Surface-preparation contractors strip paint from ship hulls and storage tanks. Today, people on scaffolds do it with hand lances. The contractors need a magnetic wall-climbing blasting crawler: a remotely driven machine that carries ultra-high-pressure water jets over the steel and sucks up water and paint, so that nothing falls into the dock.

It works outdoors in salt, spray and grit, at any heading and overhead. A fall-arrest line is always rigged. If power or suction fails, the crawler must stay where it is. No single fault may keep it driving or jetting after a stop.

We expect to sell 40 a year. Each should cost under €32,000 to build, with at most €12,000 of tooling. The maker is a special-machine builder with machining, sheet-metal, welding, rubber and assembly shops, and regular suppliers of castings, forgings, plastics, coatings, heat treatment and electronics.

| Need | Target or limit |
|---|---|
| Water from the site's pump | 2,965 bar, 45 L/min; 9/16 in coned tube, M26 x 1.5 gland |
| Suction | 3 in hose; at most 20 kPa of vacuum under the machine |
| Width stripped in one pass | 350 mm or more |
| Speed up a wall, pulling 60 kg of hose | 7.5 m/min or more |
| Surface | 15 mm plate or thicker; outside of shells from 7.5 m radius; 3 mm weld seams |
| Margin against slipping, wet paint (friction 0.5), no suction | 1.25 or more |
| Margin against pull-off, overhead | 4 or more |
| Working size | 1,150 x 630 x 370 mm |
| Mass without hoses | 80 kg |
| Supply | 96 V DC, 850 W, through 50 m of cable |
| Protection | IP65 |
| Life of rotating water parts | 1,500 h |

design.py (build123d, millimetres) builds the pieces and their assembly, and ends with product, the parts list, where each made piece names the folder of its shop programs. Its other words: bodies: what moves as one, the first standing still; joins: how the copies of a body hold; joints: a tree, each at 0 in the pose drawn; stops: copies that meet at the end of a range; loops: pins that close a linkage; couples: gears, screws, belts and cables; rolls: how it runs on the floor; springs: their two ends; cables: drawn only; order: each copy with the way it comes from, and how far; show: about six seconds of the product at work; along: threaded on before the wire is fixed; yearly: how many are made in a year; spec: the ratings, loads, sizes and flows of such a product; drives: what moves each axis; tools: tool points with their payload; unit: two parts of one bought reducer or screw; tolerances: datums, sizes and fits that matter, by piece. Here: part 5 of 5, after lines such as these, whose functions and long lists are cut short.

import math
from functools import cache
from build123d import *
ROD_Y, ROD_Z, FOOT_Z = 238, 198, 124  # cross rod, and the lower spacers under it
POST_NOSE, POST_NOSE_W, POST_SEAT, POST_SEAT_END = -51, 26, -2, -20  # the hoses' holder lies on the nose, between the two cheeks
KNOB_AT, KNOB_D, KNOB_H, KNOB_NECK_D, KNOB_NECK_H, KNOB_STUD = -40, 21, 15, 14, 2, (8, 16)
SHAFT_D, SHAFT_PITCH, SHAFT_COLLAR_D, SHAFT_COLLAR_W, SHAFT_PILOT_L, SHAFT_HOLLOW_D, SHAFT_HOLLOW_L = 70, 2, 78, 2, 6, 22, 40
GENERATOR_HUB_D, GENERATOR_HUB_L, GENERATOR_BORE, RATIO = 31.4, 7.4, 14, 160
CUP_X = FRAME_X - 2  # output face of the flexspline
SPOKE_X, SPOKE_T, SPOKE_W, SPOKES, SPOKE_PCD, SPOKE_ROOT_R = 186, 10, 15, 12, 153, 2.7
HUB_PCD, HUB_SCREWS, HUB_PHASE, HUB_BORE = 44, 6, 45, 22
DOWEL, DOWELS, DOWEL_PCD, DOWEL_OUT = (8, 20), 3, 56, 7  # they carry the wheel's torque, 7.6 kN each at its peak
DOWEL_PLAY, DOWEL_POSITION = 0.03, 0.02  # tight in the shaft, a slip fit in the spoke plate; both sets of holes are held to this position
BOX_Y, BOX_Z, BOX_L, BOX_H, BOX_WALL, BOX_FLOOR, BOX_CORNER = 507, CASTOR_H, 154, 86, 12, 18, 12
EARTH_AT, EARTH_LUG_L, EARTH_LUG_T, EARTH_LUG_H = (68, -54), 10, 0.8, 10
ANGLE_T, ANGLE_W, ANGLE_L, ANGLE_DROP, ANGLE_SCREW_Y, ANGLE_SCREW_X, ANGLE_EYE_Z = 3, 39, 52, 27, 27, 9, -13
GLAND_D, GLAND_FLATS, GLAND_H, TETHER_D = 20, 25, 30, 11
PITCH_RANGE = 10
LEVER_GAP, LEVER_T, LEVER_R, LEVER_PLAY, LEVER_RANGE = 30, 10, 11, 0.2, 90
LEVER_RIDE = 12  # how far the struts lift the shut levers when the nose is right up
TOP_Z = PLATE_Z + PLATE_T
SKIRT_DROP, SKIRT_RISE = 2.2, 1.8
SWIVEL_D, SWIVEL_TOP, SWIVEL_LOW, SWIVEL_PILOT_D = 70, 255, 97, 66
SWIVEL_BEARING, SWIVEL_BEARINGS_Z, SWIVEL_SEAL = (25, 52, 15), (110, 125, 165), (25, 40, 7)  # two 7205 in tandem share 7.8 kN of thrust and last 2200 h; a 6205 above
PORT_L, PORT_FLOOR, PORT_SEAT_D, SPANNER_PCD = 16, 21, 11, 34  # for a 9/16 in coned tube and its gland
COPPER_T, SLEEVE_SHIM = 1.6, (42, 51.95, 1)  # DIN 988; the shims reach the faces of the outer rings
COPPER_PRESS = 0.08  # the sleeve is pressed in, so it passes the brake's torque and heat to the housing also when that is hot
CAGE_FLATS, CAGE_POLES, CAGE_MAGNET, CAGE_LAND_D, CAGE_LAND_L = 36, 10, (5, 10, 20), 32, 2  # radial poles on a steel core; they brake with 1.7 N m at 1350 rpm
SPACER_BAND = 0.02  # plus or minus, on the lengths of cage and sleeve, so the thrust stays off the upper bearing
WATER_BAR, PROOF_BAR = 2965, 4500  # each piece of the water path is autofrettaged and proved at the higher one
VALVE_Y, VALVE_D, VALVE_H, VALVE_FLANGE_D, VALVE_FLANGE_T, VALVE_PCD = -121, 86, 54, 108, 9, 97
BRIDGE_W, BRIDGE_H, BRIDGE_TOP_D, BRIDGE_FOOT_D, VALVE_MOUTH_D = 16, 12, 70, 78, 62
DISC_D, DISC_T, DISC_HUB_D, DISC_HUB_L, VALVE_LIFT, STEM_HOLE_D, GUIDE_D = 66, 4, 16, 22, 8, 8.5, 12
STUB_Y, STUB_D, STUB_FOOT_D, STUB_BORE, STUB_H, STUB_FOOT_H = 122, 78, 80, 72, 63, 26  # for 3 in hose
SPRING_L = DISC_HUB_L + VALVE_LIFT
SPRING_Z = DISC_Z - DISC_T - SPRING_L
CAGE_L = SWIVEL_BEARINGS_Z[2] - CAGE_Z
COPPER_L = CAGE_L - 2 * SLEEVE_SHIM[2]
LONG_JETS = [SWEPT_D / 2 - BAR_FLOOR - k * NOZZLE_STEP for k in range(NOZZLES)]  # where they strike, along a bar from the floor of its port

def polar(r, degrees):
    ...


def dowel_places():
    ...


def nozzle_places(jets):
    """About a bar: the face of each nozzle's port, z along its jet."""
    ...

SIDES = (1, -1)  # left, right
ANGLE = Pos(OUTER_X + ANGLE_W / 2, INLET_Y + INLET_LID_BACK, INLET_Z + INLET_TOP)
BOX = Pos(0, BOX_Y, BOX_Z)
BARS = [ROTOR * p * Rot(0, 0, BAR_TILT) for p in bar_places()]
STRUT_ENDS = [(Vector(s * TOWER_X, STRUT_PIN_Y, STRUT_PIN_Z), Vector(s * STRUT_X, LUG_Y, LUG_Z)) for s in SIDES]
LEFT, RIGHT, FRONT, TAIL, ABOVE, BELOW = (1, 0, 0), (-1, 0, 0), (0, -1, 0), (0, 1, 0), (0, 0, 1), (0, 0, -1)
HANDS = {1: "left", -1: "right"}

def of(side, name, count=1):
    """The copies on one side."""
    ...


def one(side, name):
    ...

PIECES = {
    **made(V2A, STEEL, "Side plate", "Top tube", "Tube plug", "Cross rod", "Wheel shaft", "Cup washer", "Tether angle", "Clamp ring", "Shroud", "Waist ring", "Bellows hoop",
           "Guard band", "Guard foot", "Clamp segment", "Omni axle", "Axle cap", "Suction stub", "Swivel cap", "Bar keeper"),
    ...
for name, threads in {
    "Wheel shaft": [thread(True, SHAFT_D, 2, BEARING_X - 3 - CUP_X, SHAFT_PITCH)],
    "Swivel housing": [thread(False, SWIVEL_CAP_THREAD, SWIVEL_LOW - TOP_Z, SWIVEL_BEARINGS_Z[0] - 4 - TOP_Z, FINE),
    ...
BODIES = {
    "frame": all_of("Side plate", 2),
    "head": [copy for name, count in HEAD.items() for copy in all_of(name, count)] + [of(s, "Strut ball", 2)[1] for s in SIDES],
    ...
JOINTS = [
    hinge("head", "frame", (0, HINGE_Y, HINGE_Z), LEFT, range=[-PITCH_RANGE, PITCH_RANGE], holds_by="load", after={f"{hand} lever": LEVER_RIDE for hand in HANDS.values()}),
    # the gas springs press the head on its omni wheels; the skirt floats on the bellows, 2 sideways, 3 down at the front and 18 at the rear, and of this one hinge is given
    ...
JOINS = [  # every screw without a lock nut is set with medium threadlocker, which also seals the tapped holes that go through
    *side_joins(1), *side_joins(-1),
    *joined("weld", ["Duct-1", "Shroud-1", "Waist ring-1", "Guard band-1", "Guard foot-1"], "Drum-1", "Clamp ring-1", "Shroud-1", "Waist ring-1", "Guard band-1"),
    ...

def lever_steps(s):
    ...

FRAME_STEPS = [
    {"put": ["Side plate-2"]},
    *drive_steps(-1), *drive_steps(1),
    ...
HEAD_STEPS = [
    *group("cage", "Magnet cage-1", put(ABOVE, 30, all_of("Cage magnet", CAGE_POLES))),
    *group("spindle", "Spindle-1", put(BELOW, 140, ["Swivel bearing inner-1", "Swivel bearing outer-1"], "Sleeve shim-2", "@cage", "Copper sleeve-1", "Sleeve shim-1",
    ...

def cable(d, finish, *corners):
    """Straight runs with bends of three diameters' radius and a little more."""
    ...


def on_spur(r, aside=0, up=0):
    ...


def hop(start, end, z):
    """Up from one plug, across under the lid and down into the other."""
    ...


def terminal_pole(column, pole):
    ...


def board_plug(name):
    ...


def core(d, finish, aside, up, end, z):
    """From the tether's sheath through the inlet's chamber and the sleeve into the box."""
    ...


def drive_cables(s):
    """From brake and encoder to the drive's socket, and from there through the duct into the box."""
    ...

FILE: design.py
def grip_strand(start, hand):
    """One wire of the mesh that grips the tether."""
    run = TETHER_WAY[-1] - TETHER_WAY[-2]
    mesh, r, steps = Plane(TETHER_WAY[-2], z_dir=run), TETHER_D / 2 + 0.8, round(4 * run.length / GRIP_LAY)
    turns = [start + hand * 90 * k for k in range(steps + 1)]
    places = [mesh.location * Pos(0, 0, k * run.length / steps) * Rot(0, 0, turn) * Pos(r, 0, 0) for k, turn in enumerate(turns)]
    return {"d": 1.8, "finish": "#2a1d16 plastic", "through": [["frame", list(p.position), list(p.y_axis.direction * hand * 2 * math.pi * r + mesh.z_dir * GRIP_LAY)] for p in places]}


def grip_eye(side, top, foot):
    """A wire-rope loop from the tether eye, its ferrule, and the tail that runs into the mesh."""
    eye = (ANGLE * Pos(ANGLE_SCREW_X + 2 * side, ANGLE_T + 10, ANGLE_EYE_Z)).position
    loop = [(top, (0, -1, 1)), (eye + (0, 12, -16), (0, -1, 0.8)), (eye, (0, -0.2, 1)), (eye + (0, 10, 8), TAIL), (eye + (5, 38 + 7 * side, -12), (0.1, 0.6, -1)), (top, (0.2, 0.4, -1))]
    return [{"d": 3, "finish": "#a8693a plastic", "through": [["frame", list(p), list(way)] for p, way in loop]}, cable(9, "#c4c462 plastic", top, foot),
            cable(2.5, "#2a1d16 plastic", foot, TETHER_WAY[-2] + (0, 0, TETHER_D / 2 + 1))]


SHEATH_END, GRIP_LAY = 48, 42
TETHER_WAY = [on_spur(SHEATH_END), on_spur(128), Vector(193, 680, 17), Vector(262, 756, 19)]
CABLES = [
    cable(TETHER_D, "#f0831e plastic", *TETHER_WAY),
    *[grip_strand(start, hand) for hand in SIDES for start in (0, 120, 240)],
    *grip_eye(-1, (174, 634, 79), (182, 653, 52)), *grip_eye(1, (182, 644, 78), (188, 659, 50)),
    core(3.2, "red plastic", -2.4, -2.4, terminal_pole(1, 1), 152), core(3.2, "black plastic", -2.4, 2.4, terminal_pole(1, 0), 157), core(3.2, "#9ab82a plastic", 2.4, -2.4, terminal_pole(1, -1), 162),
    core(4.5, "violet plastic", 2.4, 2.4, board_plug("tether"), 166),
    cable(3.2, "#9ab82a plastic", *hop(terminal_pole(-1, -1), (BOX * Pos(*EARTH_AT, BOX_FLOOR) * Pos(EARTH_LUG_L, 0, EARTH_LUG_H / 2)).position, 148)),
    *drive_cables(1), *drive_cables(-1),
]


def dowel_seats(face, way):
    """The hub's dowel holes, measured from the face that wheel and shaft meet on, and from its pilot."""
    return {"general": "ISO 2768-mK", "datums": [[*polar(HUB_PCD / 2 + 8, HUB_PHASE), face], [HUB_BORE / 2, 0, face + SHAFT_PILOT_L / 2]],
            "features": [{"at": list((p * Pos(0, 0, face + way * DOWEL_OUT / 2)).position), "size": "H7", "position": DOWEL_POSITION} for p in dowel_places()]}


def spacer_ends(fit_d, free_d, length):
    """A bearing spacer's length, measured from the face that it stands on."""
    land = (fit_d + free_d) / 4
    return {"general": "ISO 2768-mK", "datums": [[land, 0, 0], [fit_d / 2, 0, length / 2]], "features": [{"at": [land, 0, length], "place": SPACER_BAND}]}


product = {
    "name": "Magnetic wall-climbing water-blasting crawler",
    "yearly": 40,
    "pieces": PIECES,
    "bodies": BODIES,
    "joins": JOINS,
    "joints": JOINTS,
    "stops": [
        {"joint": "head", "at": PITCH_RANGE, "between": ["Clevis-1", "Tower-1"]},
        {"joint": "head", "at": -PITCH_RANGE, "between": ["Clevis-1", "Tower-1"]},
        {"joint": "valve", "at": 0, "between": ["Valve seat-1", "Valve body-1"]},
        {"joint": "valve", "at": VALVE_LIFT, "between": ["Valve disc-1", "Spring washer-1"]},
        *[{"joint": f"{HANDS[s]} lever", "at": 0, "between": [one(s, "Grip"), one(s, "Strut tube")]} for s in SIDES],
        *[{"joint": f"{HANDS[s]} lever", "at": LEVER_RANGE, "between": [one(s, "Strut rod"), one(s, "Strut tube")]} for s in SIDES],
    ],
    "loops": [{"type": "ball", "between": [f"{HANDS[s]} strut tube", f"{HANDS[s]} lever"], "at": list(rear), "axis": list(LEFT)} for s, (rear, front) in zip(SIDES, STRUT_ENDS)],
    "couples": [{"follows": f"{HANDS[s]} motor", "drive": f"{HANDS[s]} wheel", "ratio": -RATIO, "between": [one(s, "Wave generator"), one(s, "Flexspline")], "unit": True} for s in SIDES],
    "springs": [{"copy": "Valve spring-1", "from": ["head", [0, VALVE_Y, SPRING_Z]], "to": ["valve", [0, VALVE_Y, SPRING_Z + SPRING_L]]}],
    "drives": [{"joint": f"{HANDS[s]} wheel", "by": [one(s, "Motor stator"), one(s, "Motor rotor")], "rated": 250, "peak": 640, "speed": 60, "brake": True} for s in SIDES],
    "rolls": {"along": list(FRONT), "wheels": [*[[f"{HANDS[s]} wheel", one(s, "Tyre")] for s in SIDES], *[[f"{HANDS[s]} omni wheel", *of(s, "Omni roller", 6)] for s in SIDES], ["castor wheel", "Castor wheel-1"]]},
    "tools": [{"on": "Hose post-1", "at": [0, ROD_Y + KNOB_AT, ROD_Z + POST_SEAT], "payload_kg": 60}],  # the two hoses hang here
    "order": [*FRAME_STEPS, *HEAD_STEPS, *lever_steps(1), *lever_steps(-1)],
    "cables": CABLES,
    "show": [
        {"move": {"left lever": LEVER_RANGE, "right lever": LEVER_RANGE, "head": 0}, "seconds": 1},
        {"move": {"left lever": LEVER_RIDE / 2, "right lever": LEVER_RIDE / 2, "head": -PITCH_RANGE / 2, "skirt": SKIRT_RISE / 2}, "seconds": 1},
        {"move": {"left lever": 0, "right lever": 0, "head": 0, "skirt": 0}, "seconds": 0.5},
        {"move": {"roll": 350, "jet rotor": 2160, "valve": VALVE_LIFT / 2, "head": 0, "left lever": 0, "right lever": 0}, "seconds": 2.5, "steady": True},
        {"move": {"roll": 250, "jet rotor": 3240, "valve": 0, "head": 0, "left lever": 0, "right lever": 0}, "seconds": 1.2, "steady": True},
    ],
    "tolerances": {"Wheel shaft": dowel_seats(SPOKE_X - CUP_X, -1), "Spoke plate": dowel_seats(0, 1),
                   "Magnet cage": spacer_ends(SWIVEL_BEARING[0], CAGE_LAND_D, CAGE_L), "Copper sleeve": spacer_ends(SWIVEL_BEARING[1] + COPPER_PRESS, SWIVEL_BEARING[1] - 2 * COPPER_T, COPPER_L)},
    "spec": {
        "grams": 80000,
        "size": [1030, 560, 330],
        "volts": 96, "watts": 850, "ip": 65,
        "loads": [{"on": "Hose post-1", "newtons": 590, "way": list(TAIL)}, {"on": "Yoke-1", "newtons": 12500, "way": list(BELOW)},
                  *[{"joint": f"{hand} wheel", "newton_metres": 210} for hand in HANDS.values()],
                  *[{"in": copy, "bar": WATER_BAR} for copy in ("Swivel inlet-1", "Spindle-1", "Rotor hub-1", "Long spray bar-1", "Short spray bar-1")]],
        "flows": [{"of": "water", "bar": WATER_BAR, "in": [0, 0, SWIVEL_TOP - PORT_FLOOR - 8], "out": list((BARS[0] * nozzle_places(LONG_JETS)[0] * Pos(0, 0, -2)).position), "bore": 2},
                  {"of": "air", "bar": 0.15, "in": [VALVE_MOUTH_D / 3, VALVE_Y, TOP_Z + VALVE_H - 4], "out": [0, STUB_Y, TOP_Z + STUB_H - 5], "open": {"valve": VALVE_LIFT}, "shut": {"valve": 0}}],
    },
}
